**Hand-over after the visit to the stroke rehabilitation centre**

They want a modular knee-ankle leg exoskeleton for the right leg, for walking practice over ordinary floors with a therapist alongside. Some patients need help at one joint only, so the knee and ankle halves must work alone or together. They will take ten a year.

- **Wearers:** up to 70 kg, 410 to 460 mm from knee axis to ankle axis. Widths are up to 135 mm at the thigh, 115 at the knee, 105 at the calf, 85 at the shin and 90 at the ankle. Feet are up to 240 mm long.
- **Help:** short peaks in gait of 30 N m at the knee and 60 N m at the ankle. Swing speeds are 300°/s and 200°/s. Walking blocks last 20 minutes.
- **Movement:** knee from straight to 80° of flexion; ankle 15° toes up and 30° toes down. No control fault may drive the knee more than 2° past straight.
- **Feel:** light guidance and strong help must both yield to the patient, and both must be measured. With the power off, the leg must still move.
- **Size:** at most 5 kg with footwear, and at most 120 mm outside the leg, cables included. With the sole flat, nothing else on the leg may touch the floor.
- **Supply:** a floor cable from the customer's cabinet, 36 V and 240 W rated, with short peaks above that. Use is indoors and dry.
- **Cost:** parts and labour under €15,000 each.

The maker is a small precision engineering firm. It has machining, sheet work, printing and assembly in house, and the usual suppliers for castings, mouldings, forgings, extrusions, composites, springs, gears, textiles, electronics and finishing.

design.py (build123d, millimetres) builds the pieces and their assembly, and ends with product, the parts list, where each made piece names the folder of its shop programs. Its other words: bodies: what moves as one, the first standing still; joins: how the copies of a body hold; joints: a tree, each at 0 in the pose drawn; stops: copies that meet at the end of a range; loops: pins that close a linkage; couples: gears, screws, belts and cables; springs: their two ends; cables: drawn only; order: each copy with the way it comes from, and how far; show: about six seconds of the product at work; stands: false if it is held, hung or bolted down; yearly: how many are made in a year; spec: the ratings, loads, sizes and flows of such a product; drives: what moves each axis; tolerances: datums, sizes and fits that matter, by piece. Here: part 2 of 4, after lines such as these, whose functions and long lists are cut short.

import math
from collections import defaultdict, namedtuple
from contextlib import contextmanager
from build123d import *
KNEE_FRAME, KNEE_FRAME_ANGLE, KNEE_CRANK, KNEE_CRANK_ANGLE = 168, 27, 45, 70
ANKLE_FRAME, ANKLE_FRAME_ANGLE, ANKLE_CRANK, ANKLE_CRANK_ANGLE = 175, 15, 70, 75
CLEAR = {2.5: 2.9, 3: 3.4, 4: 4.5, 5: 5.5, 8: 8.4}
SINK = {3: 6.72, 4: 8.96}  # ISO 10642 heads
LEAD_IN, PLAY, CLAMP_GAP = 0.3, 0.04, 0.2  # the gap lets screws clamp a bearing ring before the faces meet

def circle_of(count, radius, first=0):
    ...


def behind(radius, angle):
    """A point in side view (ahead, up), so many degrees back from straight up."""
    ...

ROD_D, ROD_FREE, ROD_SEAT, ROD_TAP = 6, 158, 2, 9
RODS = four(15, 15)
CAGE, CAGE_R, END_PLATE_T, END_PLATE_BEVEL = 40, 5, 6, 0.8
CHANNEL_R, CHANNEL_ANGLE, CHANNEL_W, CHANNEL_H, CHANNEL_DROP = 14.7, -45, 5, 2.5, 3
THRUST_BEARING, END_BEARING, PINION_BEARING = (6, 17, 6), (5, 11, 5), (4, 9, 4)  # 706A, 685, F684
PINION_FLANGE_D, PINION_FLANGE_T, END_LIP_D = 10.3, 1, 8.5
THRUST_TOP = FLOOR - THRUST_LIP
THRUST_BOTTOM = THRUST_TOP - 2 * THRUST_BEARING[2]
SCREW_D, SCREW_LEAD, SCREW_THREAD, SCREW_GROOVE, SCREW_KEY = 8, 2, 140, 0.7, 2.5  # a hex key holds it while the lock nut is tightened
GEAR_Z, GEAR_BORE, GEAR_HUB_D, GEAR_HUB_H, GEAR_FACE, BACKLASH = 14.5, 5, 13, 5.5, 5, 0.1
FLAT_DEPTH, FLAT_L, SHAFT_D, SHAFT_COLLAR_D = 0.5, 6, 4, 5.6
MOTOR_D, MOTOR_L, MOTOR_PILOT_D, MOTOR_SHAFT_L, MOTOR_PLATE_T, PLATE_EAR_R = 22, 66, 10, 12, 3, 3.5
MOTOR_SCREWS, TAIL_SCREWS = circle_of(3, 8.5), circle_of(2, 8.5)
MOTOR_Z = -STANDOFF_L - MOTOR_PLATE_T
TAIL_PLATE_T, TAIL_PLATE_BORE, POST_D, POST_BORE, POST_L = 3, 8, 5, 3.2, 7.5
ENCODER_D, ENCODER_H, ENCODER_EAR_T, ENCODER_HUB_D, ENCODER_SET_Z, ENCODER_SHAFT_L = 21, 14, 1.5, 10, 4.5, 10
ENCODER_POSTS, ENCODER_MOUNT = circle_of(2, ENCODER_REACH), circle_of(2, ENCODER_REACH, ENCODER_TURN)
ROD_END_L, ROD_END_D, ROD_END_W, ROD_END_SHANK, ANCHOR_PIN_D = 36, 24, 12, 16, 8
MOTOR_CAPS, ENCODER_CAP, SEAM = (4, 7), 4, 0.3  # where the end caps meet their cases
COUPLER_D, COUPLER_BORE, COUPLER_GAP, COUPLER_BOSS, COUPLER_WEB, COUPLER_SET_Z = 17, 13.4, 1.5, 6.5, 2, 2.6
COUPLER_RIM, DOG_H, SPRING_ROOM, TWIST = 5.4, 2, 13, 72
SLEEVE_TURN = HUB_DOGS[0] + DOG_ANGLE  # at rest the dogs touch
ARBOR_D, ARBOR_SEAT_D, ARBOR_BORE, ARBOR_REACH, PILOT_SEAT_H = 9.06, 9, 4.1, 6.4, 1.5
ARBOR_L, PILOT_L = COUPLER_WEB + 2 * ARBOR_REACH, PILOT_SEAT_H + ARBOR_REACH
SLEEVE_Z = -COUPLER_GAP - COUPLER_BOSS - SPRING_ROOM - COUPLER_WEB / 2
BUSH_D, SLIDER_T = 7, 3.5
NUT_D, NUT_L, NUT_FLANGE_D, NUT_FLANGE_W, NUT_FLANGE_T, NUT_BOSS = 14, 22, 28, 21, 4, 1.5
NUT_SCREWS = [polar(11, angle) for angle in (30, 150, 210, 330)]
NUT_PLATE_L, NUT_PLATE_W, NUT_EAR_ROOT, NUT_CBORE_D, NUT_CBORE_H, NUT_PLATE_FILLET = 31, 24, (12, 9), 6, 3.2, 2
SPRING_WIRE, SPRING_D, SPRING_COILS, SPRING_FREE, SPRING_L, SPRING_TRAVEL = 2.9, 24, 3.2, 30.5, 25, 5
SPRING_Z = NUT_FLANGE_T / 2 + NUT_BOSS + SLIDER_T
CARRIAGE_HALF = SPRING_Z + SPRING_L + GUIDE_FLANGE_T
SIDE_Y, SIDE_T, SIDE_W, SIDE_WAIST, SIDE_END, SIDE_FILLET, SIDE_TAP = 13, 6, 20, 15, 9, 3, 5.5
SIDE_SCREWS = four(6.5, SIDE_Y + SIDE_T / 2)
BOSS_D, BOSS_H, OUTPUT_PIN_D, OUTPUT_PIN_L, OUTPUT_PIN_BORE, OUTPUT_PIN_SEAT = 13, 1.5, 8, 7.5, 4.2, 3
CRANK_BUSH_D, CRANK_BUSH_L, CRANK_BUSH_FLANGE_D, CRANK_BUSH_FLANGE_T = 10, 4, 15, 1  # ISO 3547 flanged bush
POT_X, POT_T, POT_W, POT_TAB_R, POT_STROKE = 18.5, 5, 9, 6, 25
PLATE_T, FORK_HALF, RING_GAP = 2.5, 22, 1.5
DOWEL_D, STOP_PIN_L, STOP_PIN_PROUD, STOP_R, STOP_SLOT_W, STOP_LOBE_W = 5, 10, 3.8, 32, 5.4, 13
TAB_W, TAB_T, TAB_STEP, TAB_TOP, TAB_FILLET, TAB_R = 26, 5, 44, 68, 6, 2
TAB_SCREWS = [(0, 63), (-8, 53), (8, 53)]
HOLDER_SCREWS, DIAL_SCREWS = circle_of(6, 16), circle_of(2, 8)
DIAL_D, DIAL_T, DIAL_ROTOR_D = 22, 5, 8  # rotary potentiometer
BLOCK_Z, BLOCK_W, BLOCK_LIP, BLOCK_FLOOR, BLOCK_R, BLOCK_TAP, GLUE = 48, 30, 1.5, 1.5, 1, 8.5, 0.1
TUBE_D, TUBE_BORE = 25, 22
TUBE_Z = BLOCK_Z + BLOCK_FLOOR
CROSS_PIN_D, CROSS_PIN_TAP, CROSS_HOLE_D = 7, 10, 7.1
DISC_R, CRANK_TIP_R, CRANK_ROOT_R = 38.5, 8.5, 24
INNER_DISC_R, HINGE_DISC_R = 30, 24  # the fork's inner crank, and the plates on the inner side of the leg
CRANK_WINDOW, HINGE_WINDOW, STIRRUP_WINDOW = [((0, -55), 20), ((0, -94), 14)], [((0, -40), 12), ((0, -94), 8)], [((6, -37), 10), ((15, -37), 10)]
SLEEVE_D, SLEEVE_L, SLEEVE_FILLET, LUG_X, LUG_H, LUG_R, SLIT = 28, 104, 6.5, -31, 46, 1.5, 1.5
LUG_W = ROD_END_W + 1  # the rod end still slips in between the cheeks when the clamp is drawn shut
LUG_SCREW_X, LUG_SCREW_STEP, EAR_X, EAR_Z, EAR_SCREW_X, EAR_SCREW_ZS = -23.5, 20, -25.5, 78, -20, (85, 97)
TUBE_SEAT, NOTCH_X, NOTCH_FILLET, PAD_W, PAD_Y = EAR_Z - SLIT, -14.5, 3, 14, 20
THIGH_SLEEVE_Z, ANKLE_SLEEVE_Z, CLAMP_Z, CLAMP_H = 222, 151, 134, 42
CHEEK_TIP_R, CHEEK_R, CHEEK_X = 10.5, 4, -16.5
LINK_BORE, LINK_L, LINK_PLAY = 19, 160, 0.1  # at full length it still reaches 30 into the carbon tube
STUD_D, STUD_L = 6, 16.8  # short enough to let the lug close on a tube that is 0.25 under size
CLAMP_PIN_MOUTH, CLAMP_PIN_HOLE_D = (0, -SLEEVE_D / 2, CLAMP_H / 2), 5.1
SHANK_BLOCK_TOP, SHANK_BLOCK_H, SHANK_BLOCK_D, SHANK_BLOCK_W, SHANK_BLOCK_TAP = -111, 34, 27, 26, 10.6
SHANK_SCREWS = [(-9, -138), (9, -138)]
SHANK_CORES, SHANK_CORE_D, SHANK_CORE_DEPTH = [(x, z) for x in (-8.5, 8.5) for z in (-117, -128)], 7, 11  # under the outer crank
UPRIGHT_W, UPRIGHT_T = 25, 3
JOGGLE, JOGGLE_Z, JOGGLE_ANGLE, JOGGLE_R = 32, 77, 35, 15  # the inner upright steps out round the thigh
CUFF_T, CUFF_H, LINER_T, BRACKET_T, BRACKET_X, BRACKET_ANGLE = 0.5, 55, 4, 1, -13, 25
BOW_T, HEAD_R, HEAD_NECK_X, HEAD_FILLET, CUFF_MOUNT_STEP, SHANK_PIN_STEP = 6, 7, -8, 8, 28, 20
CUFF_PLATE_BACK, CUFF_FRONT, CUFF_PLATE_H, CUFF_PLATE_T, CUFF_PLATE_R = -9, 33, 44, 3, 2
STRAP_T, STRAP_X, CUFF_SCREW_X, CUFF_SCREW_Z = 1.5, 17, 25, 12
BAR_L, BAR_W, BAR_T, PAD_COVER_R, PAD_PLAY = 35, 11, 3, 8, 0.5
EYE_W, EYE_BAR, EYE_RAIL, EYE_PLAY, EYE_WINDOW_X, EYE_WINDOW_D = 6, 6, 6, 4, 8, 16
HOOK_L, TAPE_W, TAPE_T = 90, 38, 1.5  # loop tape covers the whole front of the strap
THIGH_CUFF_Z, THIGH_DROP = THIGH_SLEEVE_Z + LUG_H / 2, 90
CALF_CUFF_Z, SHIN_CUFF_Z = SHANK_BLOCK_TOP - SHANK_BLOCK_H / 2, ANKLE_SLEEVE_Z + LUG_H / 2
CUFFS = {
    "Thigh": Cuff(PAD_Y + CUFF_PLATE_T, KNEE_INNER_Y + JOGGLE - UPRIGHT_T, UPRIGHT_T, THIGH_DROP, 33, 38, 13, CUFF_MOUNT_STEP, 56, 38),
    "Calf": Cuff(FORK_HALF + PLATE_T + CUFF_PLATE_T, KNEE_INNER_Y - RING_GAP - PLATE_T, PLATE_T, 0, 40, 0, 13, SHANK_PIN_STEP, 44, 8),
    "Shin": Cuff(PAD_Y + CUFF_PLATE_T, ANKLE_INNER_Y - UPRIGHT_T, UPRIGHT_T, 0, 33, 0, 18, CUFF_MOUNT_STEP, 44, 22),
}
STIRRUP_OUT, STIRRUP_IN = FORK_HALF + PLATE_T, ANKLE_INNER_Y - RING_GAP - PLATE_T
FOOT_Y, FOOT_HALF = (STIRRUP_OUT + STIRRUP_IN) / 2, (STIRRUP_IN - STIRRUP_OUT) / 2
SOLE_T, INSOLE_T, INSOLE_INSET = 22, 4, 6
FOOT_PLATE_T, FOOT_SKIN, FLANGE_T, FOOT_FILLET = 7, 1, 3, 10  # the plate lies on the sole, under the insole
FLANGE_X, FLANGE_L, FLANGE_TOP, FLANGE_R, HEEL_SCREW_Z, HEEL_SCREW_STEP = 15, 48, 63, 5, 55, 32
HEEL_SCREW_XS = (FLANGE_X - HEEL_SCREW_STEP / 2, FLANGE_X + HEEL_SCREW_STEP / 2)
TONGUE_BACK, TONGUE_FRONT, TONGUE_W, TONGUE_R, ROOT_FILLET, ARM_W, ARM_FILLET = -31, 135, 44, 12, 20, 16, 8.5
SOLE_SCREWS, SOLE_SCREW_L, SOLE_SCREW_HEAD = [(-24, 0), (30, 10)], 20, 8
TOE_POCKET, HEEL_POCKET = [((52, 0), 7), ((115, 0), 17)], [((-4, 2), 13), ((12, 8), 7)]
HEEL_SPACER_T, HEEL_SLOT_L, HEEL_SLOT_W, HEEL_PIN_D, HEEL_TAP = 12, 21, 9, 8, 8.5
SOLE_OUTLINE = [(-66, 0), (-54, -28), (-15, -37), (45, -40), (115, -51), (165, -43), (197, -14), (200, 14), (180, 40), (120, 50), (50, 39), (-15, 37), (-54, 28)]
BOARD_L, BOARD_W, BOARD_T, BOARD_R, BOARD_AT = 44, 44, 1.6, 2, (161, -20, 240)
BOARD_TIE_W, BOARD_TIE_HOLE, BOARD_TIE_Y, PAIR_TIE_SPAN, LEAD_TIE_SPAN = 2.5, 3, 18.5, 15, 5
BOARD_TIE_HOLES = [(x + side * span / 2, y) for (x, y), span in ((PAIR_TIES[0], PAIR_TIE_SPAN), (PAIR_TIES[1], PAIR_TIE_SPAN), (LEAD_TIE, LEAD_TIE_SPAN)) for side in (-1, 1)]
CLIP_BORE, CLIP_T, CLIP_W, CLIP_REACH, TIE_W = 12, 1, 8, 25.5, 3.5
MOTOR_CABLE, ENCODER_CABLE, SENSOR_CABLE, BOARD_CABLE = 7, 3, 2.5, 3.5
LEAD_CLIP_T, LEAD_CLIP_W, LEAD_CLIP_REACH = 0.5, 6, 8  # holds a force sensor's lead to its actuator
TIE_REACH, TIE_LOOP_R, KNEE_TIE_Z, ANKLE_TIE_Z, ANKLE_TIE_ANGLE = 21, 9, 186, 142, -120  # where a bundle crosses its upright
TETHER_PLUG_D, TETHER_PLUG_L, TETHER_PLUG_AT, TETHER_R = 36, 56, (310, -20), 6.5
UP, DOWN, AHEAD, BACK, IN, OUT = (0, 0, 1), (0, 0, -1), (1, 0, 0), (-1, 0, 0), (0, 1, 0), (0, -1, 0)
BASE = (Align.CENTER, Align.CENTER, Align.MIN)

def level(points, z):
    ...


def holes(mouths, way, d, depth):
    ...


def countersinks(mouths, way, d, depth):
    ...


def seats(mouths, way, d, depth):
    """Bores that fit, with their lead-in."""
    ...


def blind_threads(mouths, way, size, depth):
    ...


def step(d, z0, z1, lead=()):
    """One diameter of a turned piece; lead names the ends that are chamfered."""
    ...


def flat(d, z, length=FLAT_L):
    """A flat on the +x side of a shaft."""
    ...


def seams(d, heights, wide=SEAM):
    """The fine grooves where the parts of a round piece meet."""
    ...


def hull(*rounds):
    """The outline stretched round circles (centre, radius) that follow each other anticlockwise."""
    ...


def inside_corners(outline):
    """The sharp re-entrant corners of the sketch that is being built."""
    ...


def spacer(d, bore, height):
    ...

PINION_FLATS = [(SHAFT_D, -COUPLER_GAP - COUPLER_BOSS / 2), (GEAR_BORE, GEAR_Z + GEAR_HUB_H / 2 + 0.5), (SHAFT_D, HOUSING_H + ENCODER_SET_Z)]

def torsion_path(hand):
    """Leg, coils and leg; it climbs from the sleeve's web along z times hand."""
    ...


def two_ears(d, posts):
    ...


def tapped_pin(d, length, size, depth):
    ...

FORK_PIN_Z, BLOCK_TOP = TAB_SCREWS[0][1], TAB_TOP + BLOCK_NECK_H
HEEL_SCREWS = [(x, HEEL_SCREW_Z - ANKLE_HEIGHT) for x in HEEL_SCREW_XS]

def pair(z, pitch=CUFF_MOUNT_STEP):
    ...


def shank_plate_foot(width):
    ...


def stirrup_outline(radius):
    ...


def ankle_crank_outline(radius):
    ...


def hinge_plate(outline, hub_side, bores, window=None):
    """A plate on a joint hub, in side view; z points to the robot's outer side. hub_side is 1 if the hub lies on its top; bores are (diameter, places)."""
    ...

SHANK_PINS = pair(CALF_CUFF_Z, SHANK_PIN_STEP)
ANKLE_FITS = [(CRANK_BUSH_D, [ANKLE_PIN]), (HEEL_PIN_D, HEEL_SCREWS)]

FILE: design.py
def make_knee_hinge_plate():
    return hinge_plate(hull(((0, 0), HINGE_DISC_R), *shank_plate_foot(UPRIGHT_W)), -1, [(CLEAR[4], SHANK_PINS)], HINGE_WINDOW)


def make_ankle_outer_crank():
    return hinge_plate(ankle_crank_outline(DISC_R), 1, ANKLE_FITS)


def make_ankle_inner_crank():
    return hinge_plate(ankle_crank_outline(INNER_DISC_R), -1, ANKLE_FITS, STIRRUP_WINDOW)


def make_ankle_hinge_plate():
    return hinge_plate(stirrup_outline(HINGE_DISC_R), -1, [(CLEAR[5], HEEL_SCREWS)], STIRRUP_WINDOW)


# ================================================================ uprights, anchors and shank link
def upright_outline(cuff_z):
    top = cuff_z + CUFF_PLATE_H / 2
    with BuildSketch() as outline:
        with Locations((0, (top + TAB_STEP) / 2)):
            RectangleRounded(UPRIGHT_W, top - TAB_STEP, TAB_R)
        with Locations(*TAB_SCREWS, *pair(cuff_z)):
            Circle(CLEAR[4] / 2, mode=Mode.SUBTRACT)
    return outline.sketch


def make_thigh_inner_upright():
    """z points toward the leg."""
    cuff_z, middle = THIGH_CUFF_Z - THIGH_DROP, UPRIGHT_T / 2
    stepped = JOGGLE_Z + JOGGLE / math.tan(math.radians(JOGGLE_ANGLE))
    with BuildPart() as part:
        with BuildSketch(Plane.YZ):
            with BuildLine():
                FilletPolyline((TAB_STEP, middle), (JOGGLE_Z, middle), (stepped, middle - JOGGLE), (cuff_z + CUFF_PLATE_H / 2, middle - JOGGLE), radius=JOGGLE_R + middle)
            trace(line_width=UPRIGHT_T)
        extrude(amount=UPRIGHT_W / 2, both=True)
        extrude(upright_outline(cuff_z), JOGGLE + UPRIGHT_T, both=True, mode=Mode.INTERSECT)
    return part.part


def make_shank_inner_upright():
    with BuildPart() as part:
        extrude(upright_outline(SHIN_CUFF_Z), UPRIGHT_T, UP)
    return part.part


def clamp_outline(reach, pad=False):
    """A ring with a lug at the back, and perhaps a pad toward the leg."""
    with BuildSketch() as outline:
        Circle(SLEEVE_D / 2)
        with Locations((reach / 2, 0)):
            RectangleRounded(-reach, LUG_W, LUG_R)
        if pad:
            Rectangle(PAD_W, PAD_Y, align=(Align.CENTER, Align.MIN))
        fillet(inside_corners(outline), SLEEVE_FILLET)
    return outline.sketch


def lug_screw_zs(height):
    return [z for _, z in pair(height / 2, LUG_SCREW_STEP)]


def stud_mouths(height):
    return [(LUG_SCREW_X, -LUG_W / 2, z) for z in lug_screw_zs(height)]


def slit_lug(height, length):
    with Locations((LUG_X, 0, 0)):
        Box(-LUG_X, SLIT, length, align=(Align.MIN, Align.CENTER, Align.MIN), mode=Mode.SUBTRACT)
    holes(stud_mouths(height), IN, STUD_D, LUG_W)


def make_top_sleeve():
    """Its lug clamps the round upright; its collar clamps the tube of the next module."""
    with BuildPart() as part:
        extrude(clamp_outline(LUG_X, pad=True), LUG_H, UP)
        extrude(clamp_outline(EAR_X), SLEEVE_L, UP)
        with BuildSketch(Plane.XZ), Locations((NOTCH_X + LUG_X / 2, (LUG_H + EAR_Z) / 2)):
            RectangleRounded(-LUG_X, EAR_Z - LUG_H, NOTCH_FILLET)
        extrude(amount=SLEEVE_D, both=True, mode=Mode.SUBTRACT)
        seats([(0, 0, 0)], UP, TUBE_D, TUBE_SEAT)
        seats([(0, 0, SLEEVE_L)], DOWN, TUBE_BORE, SLEEVE_L)
        slit_lug(LUG_H, SLEEVE_L)
        with Locations((0, 0, TUBE_SEAT)):
            Box(-LUG_X, 2 * SLEEVE_D, SLIT, align=(Align.MAX, Align.CENTER, Align.MIN), mode=Mode.SUBTRACT)
        seams(SLEEVE_D, [TUBE_SEAT + SLIT / 2], SLIT)
        holes([(EAR_SCREW_X, 0, z) for z in EAR_SCREW_ZS], OUT, CLEAR[4], LUG_W / 2)
        holes([(EAR_SCREW_X, 0, z) for z in EAR_SCREW_ZS], IN, 4, LUG_W / 2)
        holes([(0, 0, z) for _, z in pair(LUG_H / 2)], IN, 4, PAD_Y)
    return part.part


def make_anchor_clamp():
    with BuildPart() as part:
        extrude(clamp_outline(LUG_X), CLAMP_H, UP)
        seats([(0, 0, 0)], UP, TUBE_D, CLAMP_H)
        slit_lug(CLAMP_H, CLAMP_H)
        holes([CLAMP_PIN_MOUTH], IN, DOWEL_D, SLEEVE_D)
    return part.part


KNEE_ANCHOR, ANKLE_ANCHOR = behind(KNEE_FRAME, KNEE_FRAME_ANGLE), behind(ANKLE_FRAME, ANKLE_FRAME_ANGLE)


def cheek_fits(anchor, z, height):
    return [(ANCHOR_PIN_D, [anchor]), (STUD_D, [(LUG_SCREW_X, z + up) for up in lug_screw_zs(height)])]


def cheek(anchor, z, height):
    x = CHEEK_X - CHEEK_R
    with BuildPart() as part:
        extrude(hull((anchor, CHEEK_TIP_R), ((x, z + CHEEK_R), CHEEK_R), ((x, z + height - CHEEK_R), CHEEK_R), ((LUG_X + CHEEK_R, z + height - CHEEK_R), CHEEK_R)), PLATE_T, UP)
        for d, places in cheek_fits(anchor, z, height):
            holes(level(places, 0), UP, d, PLATE_T)
    return part.part


def make_knee_anchor_cheek():
    return cheek(KNEE_ANCHOR, CLAMP_Z, CLAMP_H)


def make_ankle_anchor_cheek():
    return cheek(ANKLE_ANCHOR, ANKLE_SLEEVE_Z, LUG_H)


SHANK_BLOCK_Z = SHANK_BLOCK_TOP - SHANK_BLOCK_H
SHANK_SCREW_MOUTHS, SHANK_PIN_MOUTHS, SHANK_CORE_MOUTHS = ([(x, -FORK_HALF, z) for x, z in spots] for spots in (SHANK_SCREWS, SHANK_PINS, SHANK_CORES))
LINK_Z = SHANK_BLOCK_TOP - BLOCK_FLOOR - LINK_L
LINK_HOLES = [(x, -TUBE_BORE / 2, z - LINK_Z) for x, z in SHANK_PINS]


def make_shank_block():
    with BuildPart() as part:
        with BuildSketch(Plane.XY.offset(SHANK_BLOCK_Z)) as outline:
            Circle(SHANK_BLOCK_D / 2)
            Rectangle(PAD_W, FORK_HALF, align=(Align.CENTER, Align.MIN))
            fillet(inside_corners(outline), SLEEVE_FILLET)
            Rectangle(SHANK_BLOCK_W + 1, FORK_HALF, align=(Align.CENTER, Align.MAX))
        extrude(amount=SHANK_BLOCK_H)
        seats([(0, 0, SHANK_BLOCK_Z)], UP, TUBE_BORE, SHANK_BLOCK_H - BLOCK_FLOOR)
        holes([(0, 0, SHANK_BLOCK_TOP)], DOWN, LINK_BORE, BLOCK_FLOOR)
        seats(SHANK_PIN_MOUTHS, IN, CROSS_PIN_D, 2 * FORK_HALF)
        blind_threads(SHANK_SCREW_MOUTHS, IN, 4, SHANK_BLOCK_TAP)
        holes(SHANK_CORE_MOUTHS, IN, SHANK_CORE_D, SHANK_CORE_DEPTH)
    return part.part


def make_shank_link():
    with BuildPart() as part:
        step(TUBE_BORE - LINK_PLAY, 0, LINK_L, [0, LINK_L])
        holes([(0, 0, 0)], UP, LINK_BORE, LINK_L)
        holes(LINK_HOLES, IN, CROSS_HOLE_D, TUBE_BORE)
    return part.part


# ================================================================ cuffs and straps
BAR_SCREWS = pair(0, 2 * CUFF_SCREW_Z)
STRAP_SCREWS = [(CUFF_SCREW_X, z) for _, z in BAR_SCREWS]


def cuff_plate(step):
    """In side view; it lies between the outer upright and the shell, and carries the strap."""
    with BuildPart() as part:
        with BuildSketch(), Locations(((CUFF_PLATE_BACK + CUFF_FRONT) / 2, 0)):
            RectangleRounded(CUFF_FRONT - CUFF_PLATE_BACK, CUFF_PLATE_H, CUFF_PLATE_R)
        extrude(amount=CUFF_PLATE_T)
        holes(level(pair(0, step), 0), UP, CLEAR[4], CUFF_PLATE_T)
        holes(level(STRAP_SCREWS, 0), UP, 3, CUFF_PLATE_T)
    return part.part


def make_cuff_plate():
    return cuff_plate(CUFF_MOUNT_STEP)


def make_calf_cuff_plate():
    return cuff_plate(SHANK_PIN_STEP)


def strap_eye(cuff):
    """In side view; it lies on the far face of the inner upright."""
    slot, (low, high) = cuff.strap + EYE_PLAY, pair(0, cuff.step)
    x, r = CUFF_FRONT - EYE_BAR - EYE_W / 2, EYE_W / 2 + EYE_RAIL
    with BuildPart() as part:
        with BuildSketch():
            add(hull((low, HEAD_R), ((x, (EYE_W - slot) / 2), r), ((x, (slot - EYE_W) / 2), r), (high, HEAD_R)))
            with Locations((x, 0)):
                RectangleRounded(EYE_W, slot, EYE_W / 4, mode=Mode.SUBTRACT)
        extrude(amount=CUFF_PLATE_T)
        holes(level((low, high), 0), UP, CLEAR[4], CUFF_PLATE_T)
        holes([(EYE_WINDOW_X, 0, 0)], UP, EYE_WINDOW_D, CUFF_PLATE_T)
    return part.part


def make_thigh_strap_eye():
    return strap_eye(CUFFS["Thigh"])


def make_calf_strap_eye():
    return strap_eye(CUFFS["Calf"])


def make_shin_strap_eye():
    return strap_eye(CUFFS["Shin"])


def make_strap_bar():
    """Clamps a strap's end to its cuff plate."""
    with BuildPart() as part:
        with BuildSketch():
            RectangleRounded(BAR_W, BAR_L, CUFF_PLATE_R)
        extrude(amount=BAR_T)
        holes(level(BAR_SCREWS, 0), UP, CLEAR[3], BAR_T)
        countersinks(level(BAR_SCREWS, BAR_T), DOWN, SINK[3], (SINK[3] - CLEAR[3]) / 2)
    return part.part


def bow_head(cuff, grown=0):
    """A bow's end in side view: the head with its two screws, and the start of the neck."""
    low, high = pair(0, cuff.step)
    with BuildSketch() as outline:
        add(hull((low, HEAD_R + grown), (high, HEAD_R + grown), ((HEAD_NECK_X, 0), cuff.bow / 2 + grown)))
        Rectangle(CUFF_FRONT + grown, cuff.bow + 2 * grown, align=(Align.MAX, Align.CENTER))
        fillet(inside_corners(outline), HEAD_FILLET)
    return outline.sketch


def make_side_pad():
    """Firm foam that fills the side up level round the bow's head, as far as the strap."""
    with BuildPart() as part:
        with BuildSketch():
            with Locations(((STRAP_X - CUFF_FRONT) / 2, 0)):
                RectangleRounded(STRAP_X + CUFF_FRONT, CUFF_H, CUFF_PLATE_R)
            add(bow_head(CUFFS["Shin"], PAD_PLAY), mode=Mode.SUBTRACT)
        extrude(amount=BOW_T)
    return part.part


def make_pad_cover():
    """Soft foam from the liner's end to the strap, over the side pad, the bow's head, the strap bar and the eye."""
    with BuildPart() as part:
        with BuildSketch():
            RectangleRounded(2 * CUFF_FRONT, CUFF_H, PAD_COVER_R)
        extrude(amount=LINER_T)
    return part.part


class Band:
    """A strip that stands on edge and runs round the leg. runs are its straights and rounds in turn, measured on its middle surface: (length, 0) or (angle, radius).
    It starts at (x, y), heads along x times heading and turns toward +y, or the other way round a negative radius; it falls by slope for each mm across.
    bores: the diameter of each pair of holes, how far along it lies (from the far end if negative), and its step."""

    def __init__(self, thick, high, x, y, heading, runs, slope, bores=()):
        self.__dict__.update(locals())
        self.runs, self.length = [], 0
        for size, radius in runs:
            start, self.length = self.length, self.length + (math.radians(size) * abs(radius) if radius else size)
            if size:
                self.runs.append((start, self.length, radius))
        self.bores = [(d, s % self.length, z) for d, s, step in bores for _, z in pair(0, step)]

    def station(self, s):
        """The cross-section's plane after s of its length."""
        along = across = turned = 0
        for start, end, radius in self.runs:
            gone = min(max(s, start), end) - start
            turn = gone / radius if radius else 0
            chord = 2 * radius * math.sin(turn / 2) if radius else gone
            along, across, turned = along + chord * math.cos(turned + turn / 2), across + chord * math.sin(turned + turn / 2), turned + turn
        return Plane((self.x + self.heading * along, self.y + across, -self.slope * across), UP, (self.heading * math.cos(turned), math.sin(turned), 0))


def band(strip):
    with BuildPart() as part:
        for start, end, radius in strip.runs:
            angle, first = math.degrees((end - start) / abs(radius)) if radius else 0, strip.station(start)
            if radius and not strip.slope:
                with BuildSketch(first):
                    Rectangle(strip.high, strip.thick)
                turn = Vector(UP) * math.copysign(1, strip.heading * radius)
                revolve(axis=Axis(first.origin + turn.cross(first.z_dir) * abs(radius), turn), revolution_arc=angle)
                continue
            steps = math.ceil(angle / 12) or 1
            with BuildSketch(*[strip.station(start + (end - start) * k / steps) for k in range(steps + 1)]):
                Rectangle(strip.high, strip.thick)
            loft()
        for d, s, z in strip.bores:
            holes([strip.station(s).origin + (0, -strip.thick, z)], IN, d, 2 * strip.thick)
    return part.part


def rear_band(cuff, under, thick, high, x, bores=(), angle=180):
    """It begins and ends at x; under: what lies between it and the faces of the cuff. One of less than 180 degrees ends in the first round."""
    width, lead = cuff.inner - cuff.outer - thick - 2 * under, cuff.back + x
    radius = (width - cuff.crown) / 2
    rounds = [(90, radius), (cuff.crown, 0), (90, radius)] if cuff.crown else [(180, radius)]
    runs = [(lead, 0), (angle, radius)] if angle < 180 else [(lead, 0), *rounds, (lead, 0)]
    return Band(thick, high, x, cuff.outer + under + thick / 2, -1, runs, cuff.drop / width, bores)


def front_bands(cuff):
    """The strap, the loop tape on its front and the hook tape on its tail. The tapes fill the gap that the eye's bar leaves between the two."""
    y, eye, fold, r = cuff.outer + STRAP_T / 2, cuff.inner + cuff.upright + CUFF_PLATE_T / 2, (CUFF_PLATE_T + STRAP_T) / 2, cuff.corner
    front, slope, lift = eye - fold - y - 2 * r, cuff.drop / (eye - y), (STRAP_T + TAPE_T) / 2
    hook_r = r + 2 * fold - lift
    tail = HOOK_L - hook_r * math.pi / 2
    runs = [(CUFF_FRONT - STRAP_X, 0), (90, r), (front, 0), (90, r), (EYE_BAR, 0), (180, -fold), (EYE_BAR, 0), (90, -r - 2 * fold), (tail, 0)]
    return {"strap": Band(STRAP_T, cuff.strap, STRAP_X, y, 1, runs, slope, [(CLEAR[3], CUFF_SCREW_X - STRAP_X, 2 * CUFF_SCREW_Z)]),
            "loop tape": Band(TAPE_T, TAPE_W, CUFF_FRONT, y - lift, 1, [(90, r + lift), (front, 0), (90, r + lift)], slope),
            "hook tape": Band(TAPE_T, TAPE_W, CUFF_FRONT, eye + fold - lift, 1, [(90, -hook_r), (tail, 0)], slope)}


def cuff_bands(cuff):
    return {"cuff": rear_band(cuff, 0, CUFF_T, CUFF_H, HEAD_R, [(CLEAR[4], end * HEAD_R, cuff.step) for end in (1, -1)]),
            "bow": rear_band(cuff, CUFF_T, BOW_T, cuff.bow, 0),
            "filler": rear_band(cuff, CUFF_T, BOW_T, (CUFF_H - cuff.bow) / 2, -CUFF_FRONT),
            "liner": rear_band(cuff, CUFF_T + BOW_T, LINER_T, CUFF_H, -CUFF_FRONT), **front_bands(cuff)}


BANDS = {f"{name} {kind}": strip for name, cuff in CUFFS.items() for kind, strip in cuff_bands(cuff).items()}
BANDS["Cuff bracket"] = rear_band(CUFFS["Thigh"], -BRACKET_T, BRACKET_T, CUFF_PLATE_H, BRACKET_X, angle=BRACKET_ANGLE)


def bow_mouths(cuff):
    """Where the screws enter a bow: the outer head's from the leg's side, the inner head's from the upright's."""
    return [[(0, y, z - drop) for _, z in pair(0, cuff.step)] for y, drop in ((cuff.outer + CUFF_T + BOW_T, 0), (cuff.inner - CUFF_T, cuff.drop))]


def bow(name):
    cuff = CUFFS[name]
    sunk, tapped = bow_mouths(cuff)
    with BuildPart() as part:
        add(band(BANDS[f"{name} bow"]))
        for mouths in (sunk, tapped):
            extrude(Plane((Vector(mouths[0]) + mouths[1]) / 2, AHEAD, OUT) * bow_head(cuff), BOW_T, OUT)
        holes(sunk, OUT, CLEAR[4], BOW_T)
        countersinks(sunk, OUT, SINK[4], (SINK[4] - CLEAR[4]) / 2)
        holes(tapped, OUT, 4, BOW_T)
    return part.part


def make_cuff_bracket():
    return band(BANDS["Cuff bracket"])


def make_thigh_cuff():
    return band(BANDS["Thigh cuff"])


def make_calf_cuff():
    return band(BANDS["Calf cuff"])


def make_shin_cuff():
    return band(BANDS["Shin cuff"])


def make_thigh_bow():
    return bow("Thigh")


def make_calf_bow():
    return bow("Calf")


def make_shin_bow():
    return bow("Shin")


def make_thigh_filler():
    return band(BANDS["Thigh filler"])


def make_calf_filler():
    return band(BANDS["Calf filler"])


def make_shin_filler():
    return band(BANDS["Shin filler"])


def make_thigh_liner():
    return band(BANDS["Thigh liner"])


def make_calf_liner():
    return band(BANDS["Calf liner"])


def make_shin_liner():
    return band(BANDS["Shin liner"])


def make_thigh_strap():
    return band(BANDS["Thigh strap"])


def make_calf_strap():
    return band(BANDS["Calf strap"])


def make_shin_strap():
    return band(BANDS["Shin strap"])


# ================================================================ foot
def foot_plate_outline():
    """Tongue and arms; the wide outer arm carries the ankle's torque."""
    with BuildSketch() as outline:
        with Locations(((TONGUE_BACK + TONGUE_FRONT) / 2, 0)):
            RectangleRounded(TONGUE_FRONT - TONGUE_BACK, TONGUE_W, TONGUE_R)
        with Locations((FLANGE_X, 0)):
            Rectangle(FLANGE_L, FOOT_HALF, align=(Align.CENTER, Align.MAX))
            Rectangle(ARM_W, FOOT_HALF, align=(Align.CENTER, Align.MIN))
        with Locations((FLANGE_X, FOOT_HALF - FLANGE_T / 2)):
            Rectangle(FLANGE_L, FLANGE_T)
        fillet([corner for corner in inside_corners(outline) if corner.X > FLANGE_X and corner.Y < 0], ROOT_FILLET)
        fillet(inside_corners(outline), ARM_FILLET)
    return outline.sketch


FLANGE_H = FLANGE_TOP - SOLE_T


def flange_mouths(side):
    return [(x, side * FOOT_HALF, HEEL_SCREW_Z - SOLE_T) for x in HEEL_SCREW_XS]


def make_foot_plate():
    """z = 0 lies on the sole. Its pockets open downward, so the foot stands on a closed face."""
    between = FOOT_HALF - FLANGE_T
    with BuildPart() as part:
        extrude(foot_plate_outline(), FLANGE_H, UP)
        with BuildSketch(Plane.YZ) as channel:
            with Locations((0, FOOT_PLATE_T + FLANGE_H / 2)):
                Rectangle(2 * between, FLANGE_H)
            fillet(channel.vertices().group_by(Axis.Y)[0].sort_by(Axis.X)[0], FOOT_FILLET)
        extrude(amount=TONGUE_FRONT + 1, both=True, mode=Mode.SUBTRACT)
        fillet(part.edges().filter_by(Axis.Y).group_by(Axis.Z)[-1], FLANGE_R)
        for pocket in (TOE_POCKET, HEEL_POCKET):
            extrude(hull(*pocket), FOOT_PLATE_T - FOOT_SKIN, UP, mode=Mode.SUBTRACT)
        holes(flange_mouths(-1), IN, HEEL_PIN_D, FLANGE_T)
        holes(flange_mouths(1), OUT, CLEAR[5], FLANGE_T)
        holes(level(SOLE_SCREWS, 0), UP, CLEAR[4], FOOT_PLATE_T)
        countersinks(level(SOLE_SCREWS, FOOT_PLATE_T), DOWN, SOLE_SCREW_HEAD, (SOLE_SCREW_HEAD - CLEAR[4]) / 2)
    return part.part


def sole_outline(inset):
    with BuildSketch() as outline:
        with BuildLine():
            Spline(*[(x - inset * (x - 67) / 133, y - inset * y / 45) for x, y in SOLE_OUTLINE], periodic=True)
        make_face()
    return outline.sketch


def filler(end):
    """Firm foam that fills the sole up level with the foot plate, behind its arms (0) or ahead of them (-1)."""
    with BuildSketch() as outline:
        add(sole_outline(INSOLE_INSET))
        add(foot_plate_outline(), mode=Mode.SUBTRACT)
    with BuildPart() as part:
        extrude(outline.faces().sort_by(Axis.X)[end], FOOT_PLATE_T, UP)
    return part.part


def make_heel_filler():
    return filler(0)


def make_toe_filler():
    return filler(-1)


def make_insole():
    with BuildPart() as part:
        extrude(sole_outline(INSOLE_INSET), INSOLE_T, UP)
    return part.part


HEEL_SPACER_HOLES = circle_of(2, HEEL_SCREW_STEP / 2)


def make_heel_spacer():
    with BuildPart() as part:
        with BuildSketch():
            SlotCenterToCenter(HEEL_SCREW_STEP, HEEL_SPACER_T)
        extrude(amount=2 * FORK_HALF)
        seats(level(HEEL_SPACER_HOLES, 2 * FORK_HALF), DOWN, HEEL_PIN_D, 2 * FORK_HALF)
        with BuildSketch():
            SlotOverall(HEEL_SLOT_L, HEEL_SLOT_W)
        extrude(amount=2 * FORK_HALF, mode=Mode.SUBTRACT)
    return part.part


HEEL_PIN_L = 2 * STIRRUP_OUT + FLANGE_T - 2 * CLAMP_GAP


def make_heel_pin():
    """Fitted through both cranks, the spacer and the foot plate; it carries the ankle's torque in shear."""
    return tapped_pin(HEEL_PIN_D, HEEL_PIN_L, 5, HEEL_TAP)


def make_sensor_board():
    with BuildPart() as part:
        with BuildSketch():
            RectangleRounded(BOARD_L, BOARD_W, BOARD_R)
        extrude(amount=BOARD_T)
        holes(level(BOARD_TIE_HOLES, 0), UP, BOARD_TIE_HOLE, BOARD_T)
    return part.part


# ================================================================ bought parts
def hex_socket(z, across, depth):
    with BuildSketch(Plane.XY.offset(z)) as socket:
        RegularPolygon(across / 2, 6, major_radius=False)
    extrude(socket.sketch, depth, DOWN, mode=Mode.SUBTRACT)


def cap_screw(d, length):
    """ISO 4762"""
    head, key = {2.5: (4.5, 2), 3: (5.5, 2.5), 4: (7, 3), 5: (8.5, 4)}[d]
    with BuildPart() as part:
        step(d, -length, 0, [-length])
        step(head, 0, d, [d])
        hex_socket(d, key, 0.55 * d)
    return part.part


def button_screw(d, length):
    """ISO 7380"""
    head, key = {2.5: (4.7, 1.5), 3: (5.7, 2), 4: (7.6, 2.5), 5: (9.5, 3), 8: (14, 5)}[d]
    high = 0.55 * d
    with BuildPart() as part:
        with BuildSketch(Plane.XZ):
            with BuildLine():
                Polyline((0.21 * head, high), (0, high), (0, -length), (d / 2 - LEAD_IN, -length), (d / 2, LEAD_IN - length), (d / 2, 0), (head / 2, 0), (head / 2, 0.15 * high))
                RadiusArc((head / 2, 0.15 * high), (0.21 * head, high), -0.6 * head)
            make_face()
        revolve(axis=Axis.Z)
        hex_socket(high, key, 0.6 * high)
    return part.part


def sunk_screw(d, length):
    """ISO 10642"""
    with BuildPart() as part:
        with BuildSketch(Plane.XZ):
            Polygon((0, 0), (0, -length), (d / 2 - LEAD_IN, -length), (d / 2, LEAD_IN - length), (d / 2, (d - SINK[d]) / 2), (SINK[d] / 2, 0), align=None)
        revolve(axis=Axis.Z)
        hex_socket(0, {3: 2, 4: 2.5}[d], 0.4 * d)
    return part.part


def set_screw(d, length):
    """ISO 4026"""
    with BuildPart() as part:
        step(d, -length, 0, [-length])
        hex_socket(0, d / 2, 0.4 * length)
    return part.part


def wood_screw(d, length):
    with BuildPart() as part:
        with BuildSketch(Plane.XZ):
            Polygon((0, 0), (0, -length), (d / 2, 1.2 * d - length), (d / 2, -d / 2), (d, 0), align=None)
        revolve(axis=Axis.Z)
        hex_socket(0, 2.5, 0.4 * d)
    return part.part


def make_crank_bush():
    """z = 0 is the face of its flange."""
    with BuildPart() as part:
        step(CRANK_BUSH_FLANGE_D, 0, CRANK_BUSH_FLANGE_T)
        step(CRANK_BUSH_D, 0, CRANK_BUSH_L, [CRANK_BUSH_L])
        holes([(0, 0, 0)], UP, OUTPUT_PIN_D + PLAY, CRANK_BUSH_L)
    return part.part


def upright_tube(sleeve_z, pin_z=None):
    length = sleeve_z + TUBE_SEAT - TUBE_Z
    with BuildPart() as part:
        Cylinder(TUBE_D / 2, length, align=BASE)
        holes([(0, 0, 0)], UP, TUBE_BORE, length)
        holes([(0, -TUBE_D / 2, FORK_PIN_Z - TUBE_Z)], IN, CROSS_HOLE_D, TUBE_D)
        if pin_z:
            holes([(0, -TUBE_D / 2, pin_z - TUBE_Z)], IN, CLAMP_PIN_HOLE_D, TUBE_D)
    return part.part


def dowel(length):
    """ISO 2338"""
    with BuildPart() as part:
        Cylinder(DOWEL_D / 2, length, align=BASE)
        chamfer(part.edges().filter_by(GeomType.CIRCLE), DOWEL_D / 10)
    return part.part


def nut(d, across, high, total):
    with BuildPart() as part:
        with BuildSketch():
            RegularPolygon(across / 2, 6, major_radius=False)
        extrude(amount=high)
        if total > high:
            step(across - 0.5, high, total, [total])
        holes([(0, 0, 0)], UP, d, total)
    return part.part


def inner_race(bearing):
    bore, outside, width = bearing
    return spacer(bore + 0.32 * (outside - bore), bore, width)


def outer_race(bearing, flanged=False):
    bore, outside, width = bearing
    with BuildPart() as part:
        step(outside, 0, width)
        if flanged:
            step(PINION_FLANGE_D, 0, PINION_FLANGE_T)
        holes([(0, 0, 0)], UP, bore + 0.34 * (outside - bore), width)
        for z, way in ((0, UP), (width, DOWN)):
            holes([(0, 0, z)], way, outside - 0.3 * (outside - bore), LEAD_IN)
    return part.part


def make_end_bearing():
    bore, outside, width = END_BEARING
    with BuildPart() as part:
        step(outside, 0, width)
        holes([(0, 0, 0)], UP, bore, width)
        with BuildSketch(Plane.XY, Plane.XY.offset(width - LEAD_IN)):
            Circle(outside / 2 - 0.9)
            Circle(bore / 2 + 0.9, mode=Mode.SUBTRACT)
        extrude(amount=LEAD_IN, mode=Mode.SUBTRACT)
    return part.part


SCREW_END = -ROD_FREE - END_PLATE_T - 1

LOCK_THREAD = (THRUST_TOP, GEAR_Z)


def make_ball_screw():
    start = -ROD_FREE + 1
    with BuildSketch() as section, Locations((SCREW_GROOVE / 2 - PLAY / 2, 0)):
        Circle((SCREW_D - SCREW_GROOVE) / 2)
    turn = Solid.extrude_linear_with_rotation(section.face(), (0, 0, 0), (0, 0, SCREW_LEAD), 360)
    with BuildPart() as part:
        step(END_BEARING[0] - PLAY / 2, SCREW_END, start, [SCREW_END])
        hex_socket(SCREW_END + SCREW_KEY, SCREW_KEY, SCREW_KEY)
        step(SCREW_D, start, start + 3, [start])
        add([Pos(0, 0, start + 3 + z) * turn for z in range(0, SCREW_THREAD, SCREW_LEAD)], clean=False)
        step(SCREW_D, start + 3 + SCREW_THREAD, THRUST_BOTTOM)
        step(THRUST_BEARING[0], THRUST_BOTTOM, GEAR_Z)
        step(GEAR_BORE - 0.02, GEAR_Z, GEAR_Z + GEAR_HUB_H + GEAR_FACE, [GEAR_Z + GEAR_HUB_H + GEAR_FACE])
        flat(*PINION_FLATS[1])
    return part.part


def make_ball_nut():
    with BuildPart() as part:
        step(NUT_D - PLAY / 2, -NUT_L / 2, NUT_L / 2, [-NUT_L / 2, NUT_L / 2])
        with BuildSketch():
            Circle(NUT_FLANGE_D / 2)
            Rectangle(NUT_FLANGE_D + 1, NUT_FLANGE_W, mode=Mode.INTERSECT)
        extrude(amount=NUT_FLANGE_T / 2, both=True)
        holes([(0, 0, -NUT_L / 2)], UP, SCREW_D + PLAY, NUT_L)
        holes(level(NUT_SCREWS, -NUT_FLANGE_T / 2), UP, CLEAR[3], NUT_FLANGE_T)
    return part.part


ROD_L = ROD_FREE + 2 * ROD_SEAT


def make_guide_rod():
    with BuildPart() as part:
        step(ROD_D - PLAY, 0, ROD_L, [0, ROD_L])
        holes([(0, 0, 0)], UP, 3, ROD_TAP)
        holes([(0, 0, ROD_L)], DOWN, 3, ROD_TAP)
    return part.part


MOTOR_TAP, ROTOR_D = 4, 10


def make_motor_stator():
    """z = 0 is its mounting face."""
    with BuildPart() as part:
        step(MOTOR_D, -MOTOR_L, 0, [-MOTOR_L, 0])
        step(MOTOR_PILOT_D - PLAY, 0, 1.5, [1.5])
        seams(MOTOR_D, (-MOTOR_CAPS[0], MOTOR_CAPS[1] - MOTOR_L))
        holes([(0, 0, -MOTOR_L)], UP, SHAFT_D + PLAY, MOTOR_L + 1.5)
        holes([(0, 0, -MOTOR_L + 9)], UP, ROTOR_D + 1, MOTOR_L - 16)
        holes(level(MOTOR_SCREWS, 0), DOWN, 2.5, MOTOR_TAP + 1)
        holes(level(TAIL_SCREWS, -MOTOR_L), UP, 2.5, MOTOR_TAP + 1)
    return part.part


def make_motor_rotor():
    tail = -MOTOR_L - TAIL_PLATE_T
    with BuildPart() as part:
        step(SHAFT_D - PLAY / 2, tail - ENCODER_SHAFT_L, MOTOR_SHAFT_L - 0.5, [tail - ENCODER_SHAFT_L, MOTOR_SHAFT_L - 0.5])
        step(ROTOR_D, -MOTOR_L + 9.05, -7.05)
        flat(SHAFT_D, MOTOR_SHAFT_L - COUPLER_BOSS / 2)
        flat(SHAFT_D, tail - ENCODER_SET_Z)
    return part.part


def make_encoder_body():
    """z = 0 is the face on which its posts stand."""
    with BuildPart() as part:
        extrude(Pos(0, 0, POST_L) * two_ears(ENCODER_D - 4, ENCODER_POSTS), ENCODER_EAR_T, UP)
        step(ENCODER_D, POST_L, POST_L + ENCODER_H, [POST_L + ENCODER_H])
        seams(ENCODER_D, [POST_L + ENCODER_CAP])
        holes(level(ENCODER_POSTS, POST_L), UP, CLEAR[3], ENCODER_EAR_T)
        holes([(0, 0, POST_L)], UP, ENCODER_HUB_D + PLAY, ENCODER_H / 2 + PLAY)
    return part.part


def make_encoder_hub():
    with BuildPart() as part:
        step(ENCODER_HUB_D, 1.5, POST_L + ENCODER_H / 2, [1.5])
        holes([(0, 0, 0)], UP, SHAFT_D, ENCODER_SHAFT_L + 1)
        holes([(0, 0, ENCODER_SET_Z)], AHEAD, 3, ENCODER_HUB_D)
    return part.part


def rod_end_ball(play):
    with BuildPart() as part:
        Sphere(8 + play)
        Box(ROD_END_D, ROD_END_W, ROD_END_D, mode=Mode.INTERSECT)
    return part.part


def make_rod_end():
    """Origin in the ball; the shank points down."""
    with BuildPart() as part:
        Sphere(ROD_END_D / 2)
        Box(ROD_END_D, ROD_END_W - 3, ROD_END_D, mode=Mode.INTERSECT)
        with BuildSketch(Plane.XY.offset(-ROD_END_L + 20)):
            Circle(ROD_END_SHANK / 2 - 1.5)
        with BuildSketch(Plane.XY.offset(-7)):
            Ellipse(ROD_END_D / 2 - 4, ROD_END_W / 2 - 2)
        loft()
        step(ROD_END_SHANK - 3, -ROD_END_L, -ROD_END_L + 20)
        step(ROD_END_SHANK, -ROD_END_L, -ROD_END_L + 5, [-ROD_END_L + 5])
        add(rod_end_ball(PLAY / 2), mode=Mode.SUBTRACT)
        holes([(0, 0, -ROD_END_L)], UP, 8, 16)
    return part.part


def make_rod_end_ball():
    with BuildPart() as part:
        add(rod_end_ball(0))
        holes([(0, -ROD_END_W / 2, 0)], IN, ANCHOR_PIN_D, ROD_END_W)
    return part.part


SLIDER_L = NUT_FLANGE_T + 2 * NUT_BOSS


def make_linear_potentiometer():
    with BuildPart() as part:
        with Locations((POT_X, 0, 0)):
            Box(POT_T, POT_W, 2 * CARRIAGE_HALF)
        with Locations((POT_X - POT_T / 2, 0, 0)):
            Box(POT_T, 4 + PLAY, POT_STROKE + SLIDER_L, mode=Mode.SUBTRACT)
        holes([(POT_X, 0, CARRIAGE_HALF)], DOWN, 2.5, 6)
        holes([(POT_X, 0, -CARRIAGE_HALF)], UP, 2.5, 6)
    return part.part


def make_potentiometer_slider():
    """It stands between the two nut plates."""
    with BuildPart() as part:
        with Locations((POT_X - PLAY / 2, 0, 0)):
            Box(POT_X - NUT_FLANGE_D / 2 - LEAD_IN, 4, SLIDER_L, align=(Align.MAX, Align.CENTER, Align.CENTER))
    return part.part


def make_rotary_potentiometer():
    """z = 0 lies on the sensor holder."""
    with BuildPart() as part:
        step(DIAL_D, -DIAL_T, 0, [-DIAL_T])
        holes([(0, 0, 0)], DOWN, DIAL_ROTOR_D + PLAY, DIAL_T)
        holes([(0, 0, -1.5)], DOWN, DIAL_ROTOR_D + 3, 2)
        holes(level(DIAL_SCREWS, 0), DOWN, 2.5, DIAL_T)
    return part.part


def make_potentiometer_rotor():
    with BuildPart() as part:
        step(DIAL_ROTOR_D, -DIAL_T, -0.2)
        step(DIAL_ROTOR_D + 2.5, -3.48, -1.52)
        with BuildSketch():
            Circle(SHAFT_D / 2)
            with Locations((SHAFT_D / 2 - FLAT_DEPTH, 0)):
                Rectangle(SHAFT_D, SHAFT_D, align=(Align.MIN, Align.CENTER), mode=Mode.SUBTRACT)
        extrude(amount=-DIAL_T, mode=Mode.SUBTRACT)
    return part.part


def sandal_arch(x, lean, half, high, width, thick=3):
    """A strap that arches over the foot from both edges of the sole."""
    plane = Plane((x, 0, SOLE_T - 6), IN, (math.cos(math.radians(lean)), 0, -math.sin(math.radians(lean))))
    with BuildPart() as arch:
        with BuildSketch(plane):
            Ellipse(half, high)
            Ellipse(half - thick, high - thick, mode=Mode.SUBTRACT)
            Rectangle(3 * half, 2 * high, align=(Align.CENTER, Align.MIN), mode=Mode.INTERSECT)
        extrude(amount=width / 2, both=True)
    return arch.part


def make_sandal():
    with BuildPart() as part:
        extrude(sole_outline(0), SOLE_T, UP)
        with BuildSketch(Plane.XZ):
            Polygon((140, 0), (205, 0), (205, 10), (180, 4), align=None)
            Polygon((10, 0), (62, 0), (54, 4), (18, 4), align=None)
            with Locations(*[(x, 0) for x in (-48, -30, -12, 78, 96, 130, 148, 166, 184)]):
                Rectangle(4, 6, mode=Mode.ADD)
        extrude(amount=60, both=True, mode=Mode.SUBTRACT)
        add(sandal_arch(114, 4, 51, 72, 34))
        add(sandal_arch(56, 10, 42, 114, 28))
        with Locations((70, 0, 136)):
            instep = Box(70, 100, 70, mode=Mode.PRIVATE)
        with Locations((118, -20, 80)):
            toes = Box(50, 80, 70, mode=Mode.PRIVATE)
        add(sandal_arch(54, 10, 43.5, 116, 52) & instep)  # the pad over the instep
        add(sandal_arch(114, 4, 53, 74, 28) & toes)  # the flap that closes the toe strap
        with BuildSketch(Plane.XY.offset(69)):
            with Locations((-5, 0)):
                RectangleRounded(126, 76, 34)
            with Locations((25, 0)):
                Rectangle(70, 76)
            with Locations((45, 0)):
                RectangleRounded(221, 71, 31.5, mode=Mode.SUBTRACT)
        extrude(amount=20)
    return part.part


def p_clip(bore, thick, wide, reach, eye_z):
    """Its tab lies on z = 0 under a screw at the origin; its eye is at -x."""
    with BuildPart() as part:
        with BuildSketch(Plane.XZ):
            with Locations((-reach, eye_z)):
                Circle(bore / 2 + thick)
            Polygon((-reach, 0), (wide / 2, 0), (wide / 2, thick), (-reach, thick), align=None)
            with Locations((-reach, eye_z)):
                Circle(bore / 2, mode=Mode.SUBTRACT)
        extrude(amount=wide / 2, both=True)
        holes([(0, 0, 0)], UP, CLEAR[3], thick)
    return part.part


def make_cable_clip():
    return p_clip(CLIP_BORE, CLIP_T, CLIP_W, CLIP_REACH, -CLIP_BORE / 2)


def make_lead_clip():
    return p_clip(SENSOR_CABLE, LEAD_CLIP_T, LEAD_CLIP_W, LEAD_CLIP_REACH, LEAD_CLIP_T + SENSOR_CABLE / 2)


def make_cable_tie():
    with BuildPart() as part:
        step(CLIP_BORE + 2 * CLIP_T, -TIE_W / 2, TIE_W / 2)
        with Locations((CLIP_BORE / 2 + 2.5, 0, 0)):
            Box(5, 5, TIE_W + 1)
        holes([(0, 0, -TIE_W)], UP, CLIP_BORE, 2 * TIE_W)
    return part.part


def make_upright_tie():
    """Round an upright and the bundle that crosses it at +x."""
    loop = lambda grown: hull(((0, 0), TUBE_D / 2 + grown), ((TIE_REACH, 0), TIE_LOOP_R + grown))
    with BuildPart() as part:
        extrude(loop(CLIP_T), TIE_W / 2, UP, both=True)
        with Locations((-TUBE_D / 2 - 2.5, 0, 0)):
            Box(5, 5, TIE_W + 1)
        extrude(loop(0), TIE_W, UP, both=True, mode=Mode.SUBTRACT)
    return part.part


def board_tie(span, lead):
    """Through two holes in the board, and over the leads between them."""
    with BuildPart() as part:
        with BuildSketch(Plane.XZ), Locations((0, (BOARD_T + lead) / 2)):
            RectangleRounded(span + CLIP_T, BOARD_T + lead + 2 * CLIP_T, CLIP_T + 0.3)
            RectangleRounded(span - CLIP_T, BOARD_T + lead, 0.3, mode=Mode.SUBTRACT)
        extrude(amount=BOARD_TIE_W / 2, both=True)
        with Locations((0, 0, -CLIP_T)):
            Box(3.5, 4, 3, align=(Align.CENTER, Align.CENTER, Align.MAX))
    return part.part


def inline_plug(length, thick, wide):
    """Plug and socket, mated, along z; the latch lies at -y."""
    with BuildPart() as part:
        Box(wide - 2, thick - 2, length)
        Box(wide, thick, length / 2)
        with Locations((0, -thick / 2, 0)):
            Box(4, 4, length / 2 + 4)
    return part.part


def make_tether_plug():
    with BuildPart() as part:
        step(TETHER_PLUG_D - 8, 0, 14, [0])
        step(TETHER_PLUG_D - 4, 14, 36, [14])
        step(TETHER_PLUG_D, 36, TETHER_PLUG_L, [36, TETHER_PLUG_L])
        holes([(0, 0, TETHER_PLUG_L)], DOWN, TETHER_PLUG_D - 5, 10)
    return part.part


# ================================================================ assembly
PLACES, BODIES, JOINS, ORDER = defaultdict(list), defaultdict(list, foot=[]), [], [[]]
JOINTS, LOOPS, COUPLES, STOPS, SPRINGS, MOTORS = [], [], [], [], [], {}


def point(frame, xyz=(0, 0, 0)):
    return list((frame * Pos(xyz)).position)


def direction(frame, way):
    return list((frame * Pos(way)).position - frame.position)


def facing(frame, xyz, way):
    """A place in the frame whose z points that way; its x lies along the frame's where it can."""
    return frame * Plane(xyz, IN if way[0] else BACK if way == IN else AHEAD, way).location


def copy(piece, place, body):
    PLACES[piece].append(place)
    BODIES[body].append(name := f"{piece}-{len(PLACES[piece])}")
    return name


def put(names, frame=None, way=UP, travel=0, **more):
    ORDER[-1].append({"put": list(names), **({"from": direction(frame, way), "travel": travel} if travel else {}), **more})
    return names


def fit(piece, place, body, frame=None, way=UP, travel=0, **more):
    return put([copy(piece, place, body)], frame, way, travel, **more)[0]


def drive_in(piece, frame, spots, way, body, travel=30):
    """Screws, nuts, washers or bushes that come from that way and face it."""
    return put([copy(piece, facing(frame, spot, way), body) for spot in spots], frame, way, travel)


def bearing(kind, place, fixed, turning, frame, way, travel=30):
    return put([copy(f"{kind} outer ring", place, fixed), copy(f"{kind} inner ring", place, turning)], frame, way, travel)


def join(names, other, how):
    JOINS.extend([name, other, how] for name in names)


@contextmanager
def group(name, frame, way, travel, **more):
    """What is built aside, and then put in as one."""
    ORDER.append([])
    yield
    steps = ORDER.pop()
    ORDER[-1].append({"group": name, "steps": steps})
    put(["@" + name], frame, way, travel, **more)


def joint(name, kind, on, moves, frame, xyz, axis, **more):
    JOINTS.append({"name": name, "type": kind, "on": on, "moves": moves, "at": point(frame, xyz), "axis": direction(frame, axis), **more})


def pin_distance(frame, crank, angle):
    return math.sqrt(frame ** 2 + crank ** 2 - 2 * frame * crank * math.cos(math.radians(angle)))


def end_screws(frame, spots, y, way, body):
    """Washer and screw in one end of each fitted pin."""
    drive_in("Washer M5", frame, side_view(spots, y), way, body, 15)
    drive_in("Button screw M5x8", frame, side_view(spots, y + way[1]), way, body, 15)


def encoder(seat, turn, fixed, turning):
    """An encoder on two posts; seat has its z along the shaft, away from what carries it."""
    drive_in("Encoder post", seat, level(ENCODER_POSTS, 0), UP, fixed)
    put([copy("Encoder", seat, fixed), copy("Encoder hub", turn, turning)], seat, UP, 30)
    drive_in("Button screw M3x12", seat, level(ENCODER_POSTS, POST_L + ENCODER_EAR_T), UP, fixed)
    drive_in("Set screw M3x4", turn, [(SHAFT_D / 2 - FLAT_DEPTH + 4, 0, ENCODER_SET_Z)], AHEAD, turning, 12)


def sliding_plate(label, piece, place, end, z, body):
    """A plate gets its four bushes, and goes on from that end of the screw."""
    with group(label, end, UP, 180):
        plate = fit(piece, place, body)
        join(drive_in("Guide bush", end, level(RODS, z), UP, body), plate, "press")
    return plate


def carriage(name, frame, slide, spun, clipped):
    """Ball screw, nut, springs and carriage. The guide rods line up each pair of plates before its screws are tightened. Gives the carriage's ends."""
    car, nut_body, plates = f"{name} carriage", f"{name} nut", []
    screw, ball_nut = put([copy("Ball screw", spun, f"{name} screw"), copy("Ball nut", slide, nut_body)])
    ends = {"upper": slide, "lower": slide * Rot(180, 0, 0)}
    for side, end in ends.items():
        sliding_plate(f"{name} {side} nut plate", "Nut plate", facing(end, (0, 0, SPRING_Z), DOWN), end, SPRING_Z - SLIDER_T, nut_body)
    put([copy("Guide rod", frame * Pos(*rod, ROD_SEAT - ROD_L), f"{name} actuator") for rod in RODS], frame, DOWN, 180)
    for end in ends.values():
        drive_in("Cap screw M3x10", end, level(NUT_SCREWS[1::2], SPRING_Z - NUT_CBORE_H), UP, nut_body)
    for (side, end), limit in zip(ends.items(), (-SPRING_TRAVEL, SPRING_TRAVEL)):
        spring = fit("Compression spring", end * Pos(0, 0, SPRING_Z), car, end, UP, 180)
        SPRINGS.append({"copy": spring, "from": [nut_body, point(end, (0, 0, SPRING_Z))], "to": [car, point(end, (0, 0, SPRING_Z + SPRING_L))]})
        guide = fit("Spring guide", facing(end, (0, 0, CARRIAGE_HALF), DOWN), car, end, UP, 180)
        STOPS.append({"joint": f"{name} springs", "at": limit, "between": [guide, ball_nut]})
        plates.append(sliding_plate(f"{name} {side} carriage end", "Carriage end", end * Pos(0, 0, CARRIAGE_HALF), end, CARRIAGE_HALF, car))
    for way in (OUT, IN):
        drive_in("Carriage side", slide, [(0, way[1] * SIDE_Y, 0)], way, car)
    put([copy("Linear potentiometer", slide, car), copy("Potentiometer slider", slide, nut_body)], frame, AHEAD, 30)
    for side, end in ends.items():
        mouths = level(SIDE_SCREWS, CARRIAGE_HALF + SLIDER_T)
        if clipped and side == "lower":
            fit("Lead clip", end * Pos(mouths[1]) * Rot(0, 0, 180 - CHANNEL_ANGLE), car, end, UP, 30)
            mouths[1] = tuple(Vector(mouths[1]) + (0, 0, LEAD_CLIP_T))
        drive_in("Button screw M3x8", end, mouths, UP, car)
        drive_in("Button screw M2.5x8", end, [(POT_X, 0, CARRIAGE_HALF + SLIDER_T)], UP, car)
    COUPLES.append({"follows": f"{name} screw", "drive": f"{name} stroke", "ratio": -360 / SCREW_LEAD, "between": [screw, ball_nut], "unit": True})
    return plates


def coupler_hub(label, place, body, frame):
    with group(label, frame, DOWN, 50):
        hub = fit("Coupler hub", place, body)
        join([fit("Pilot bush", place * Pos(0, 0, COUPLER_BOSS - PILOT_SEAT_H), body, place, UP, 20)], hub, "press")
    return hub


def coupler(name, frame, turned):
    """The torsion stage, threaded on the pinion shaft from below."""
    pinion, middle, rotor = f"{name} pinion", f"{name} coupler sleeve", f"{name} rotor"
    sleeve_at = turned * Pos(0, 0, SLEEVE_Z) * Rot(0, 0, -SLEEVE_TURN)
    hubs = facing(turned, (0, 0, -COUPLER_GAP), DOWN), turned * Pos(0, 0, 2 * SLEEVE_Z + COUPLER_GAP)
    upper = coupler_hub(f"{name} pinion hub", hubs[0], pinion, frame)
    drive_in("Set screw M3x6", hubs[0], [(SHAFT_D / 2 - FLAT_DEPTH + 6, 0, COUPLER_SET_Z)], AHEAD, pinion, 20)
    right = fit("Right torsion spring", sleeve_at * Pos(0, 0, COUPLER_WEB / 2), middle, frame, DOWN, 50)
    with group(middle, frame, DOWN, 50):
        sleeve = fit("Coupler sleeve", sleeve_at, middle)
        join([fit("Spring arbor", sleeve_at * Pos(0, 0, -ARBOR_L / 2), middle, frame, DOWN, 20)], sleeve, "press")
    left = fit("Left torsion spring", sleeve_at * Pos(0, 0, -COUPLER_WEB / 2), middle, frame, DOWN, 50)
    lower = coupler_hub(f"{name} motor hub", hubs[1], rotor, frame)
    for spring, hand, body, hub, twist in ((right, 1, pinion, upper, "pull"), (left, -1, rotor, lower, "push")):
        wire, seat = torsion_path(hand), sleeve_at * Pos(0, 0, hand * COUPLER_WEB / 2)
        near, far = sorted((wire @ 0, wire @ 1), key=lambda tip: abs(tip.Z))
        SPRINGS.append({"copy": spring, "from": [middle, point(seat, near)], "to": [body, point(seat, far)]})
        STOPS.extend({"joint": f"{name} {twist} twist", "at": limit, "between": [hub, sleeve]} for limit in (0, -hand * TWIST))
    joint(f"{name} pull twist", "hinge", pinion, middle, turned, (0, 0, SLEEVE_Z), UP, range=[-TWIST, 0])
    joint(f"{name} push twist", "hinge", middle, rotor, turned, (0, 0, MOTOR_Z), UP, range=[0, TWIST])
    return hubs[1]
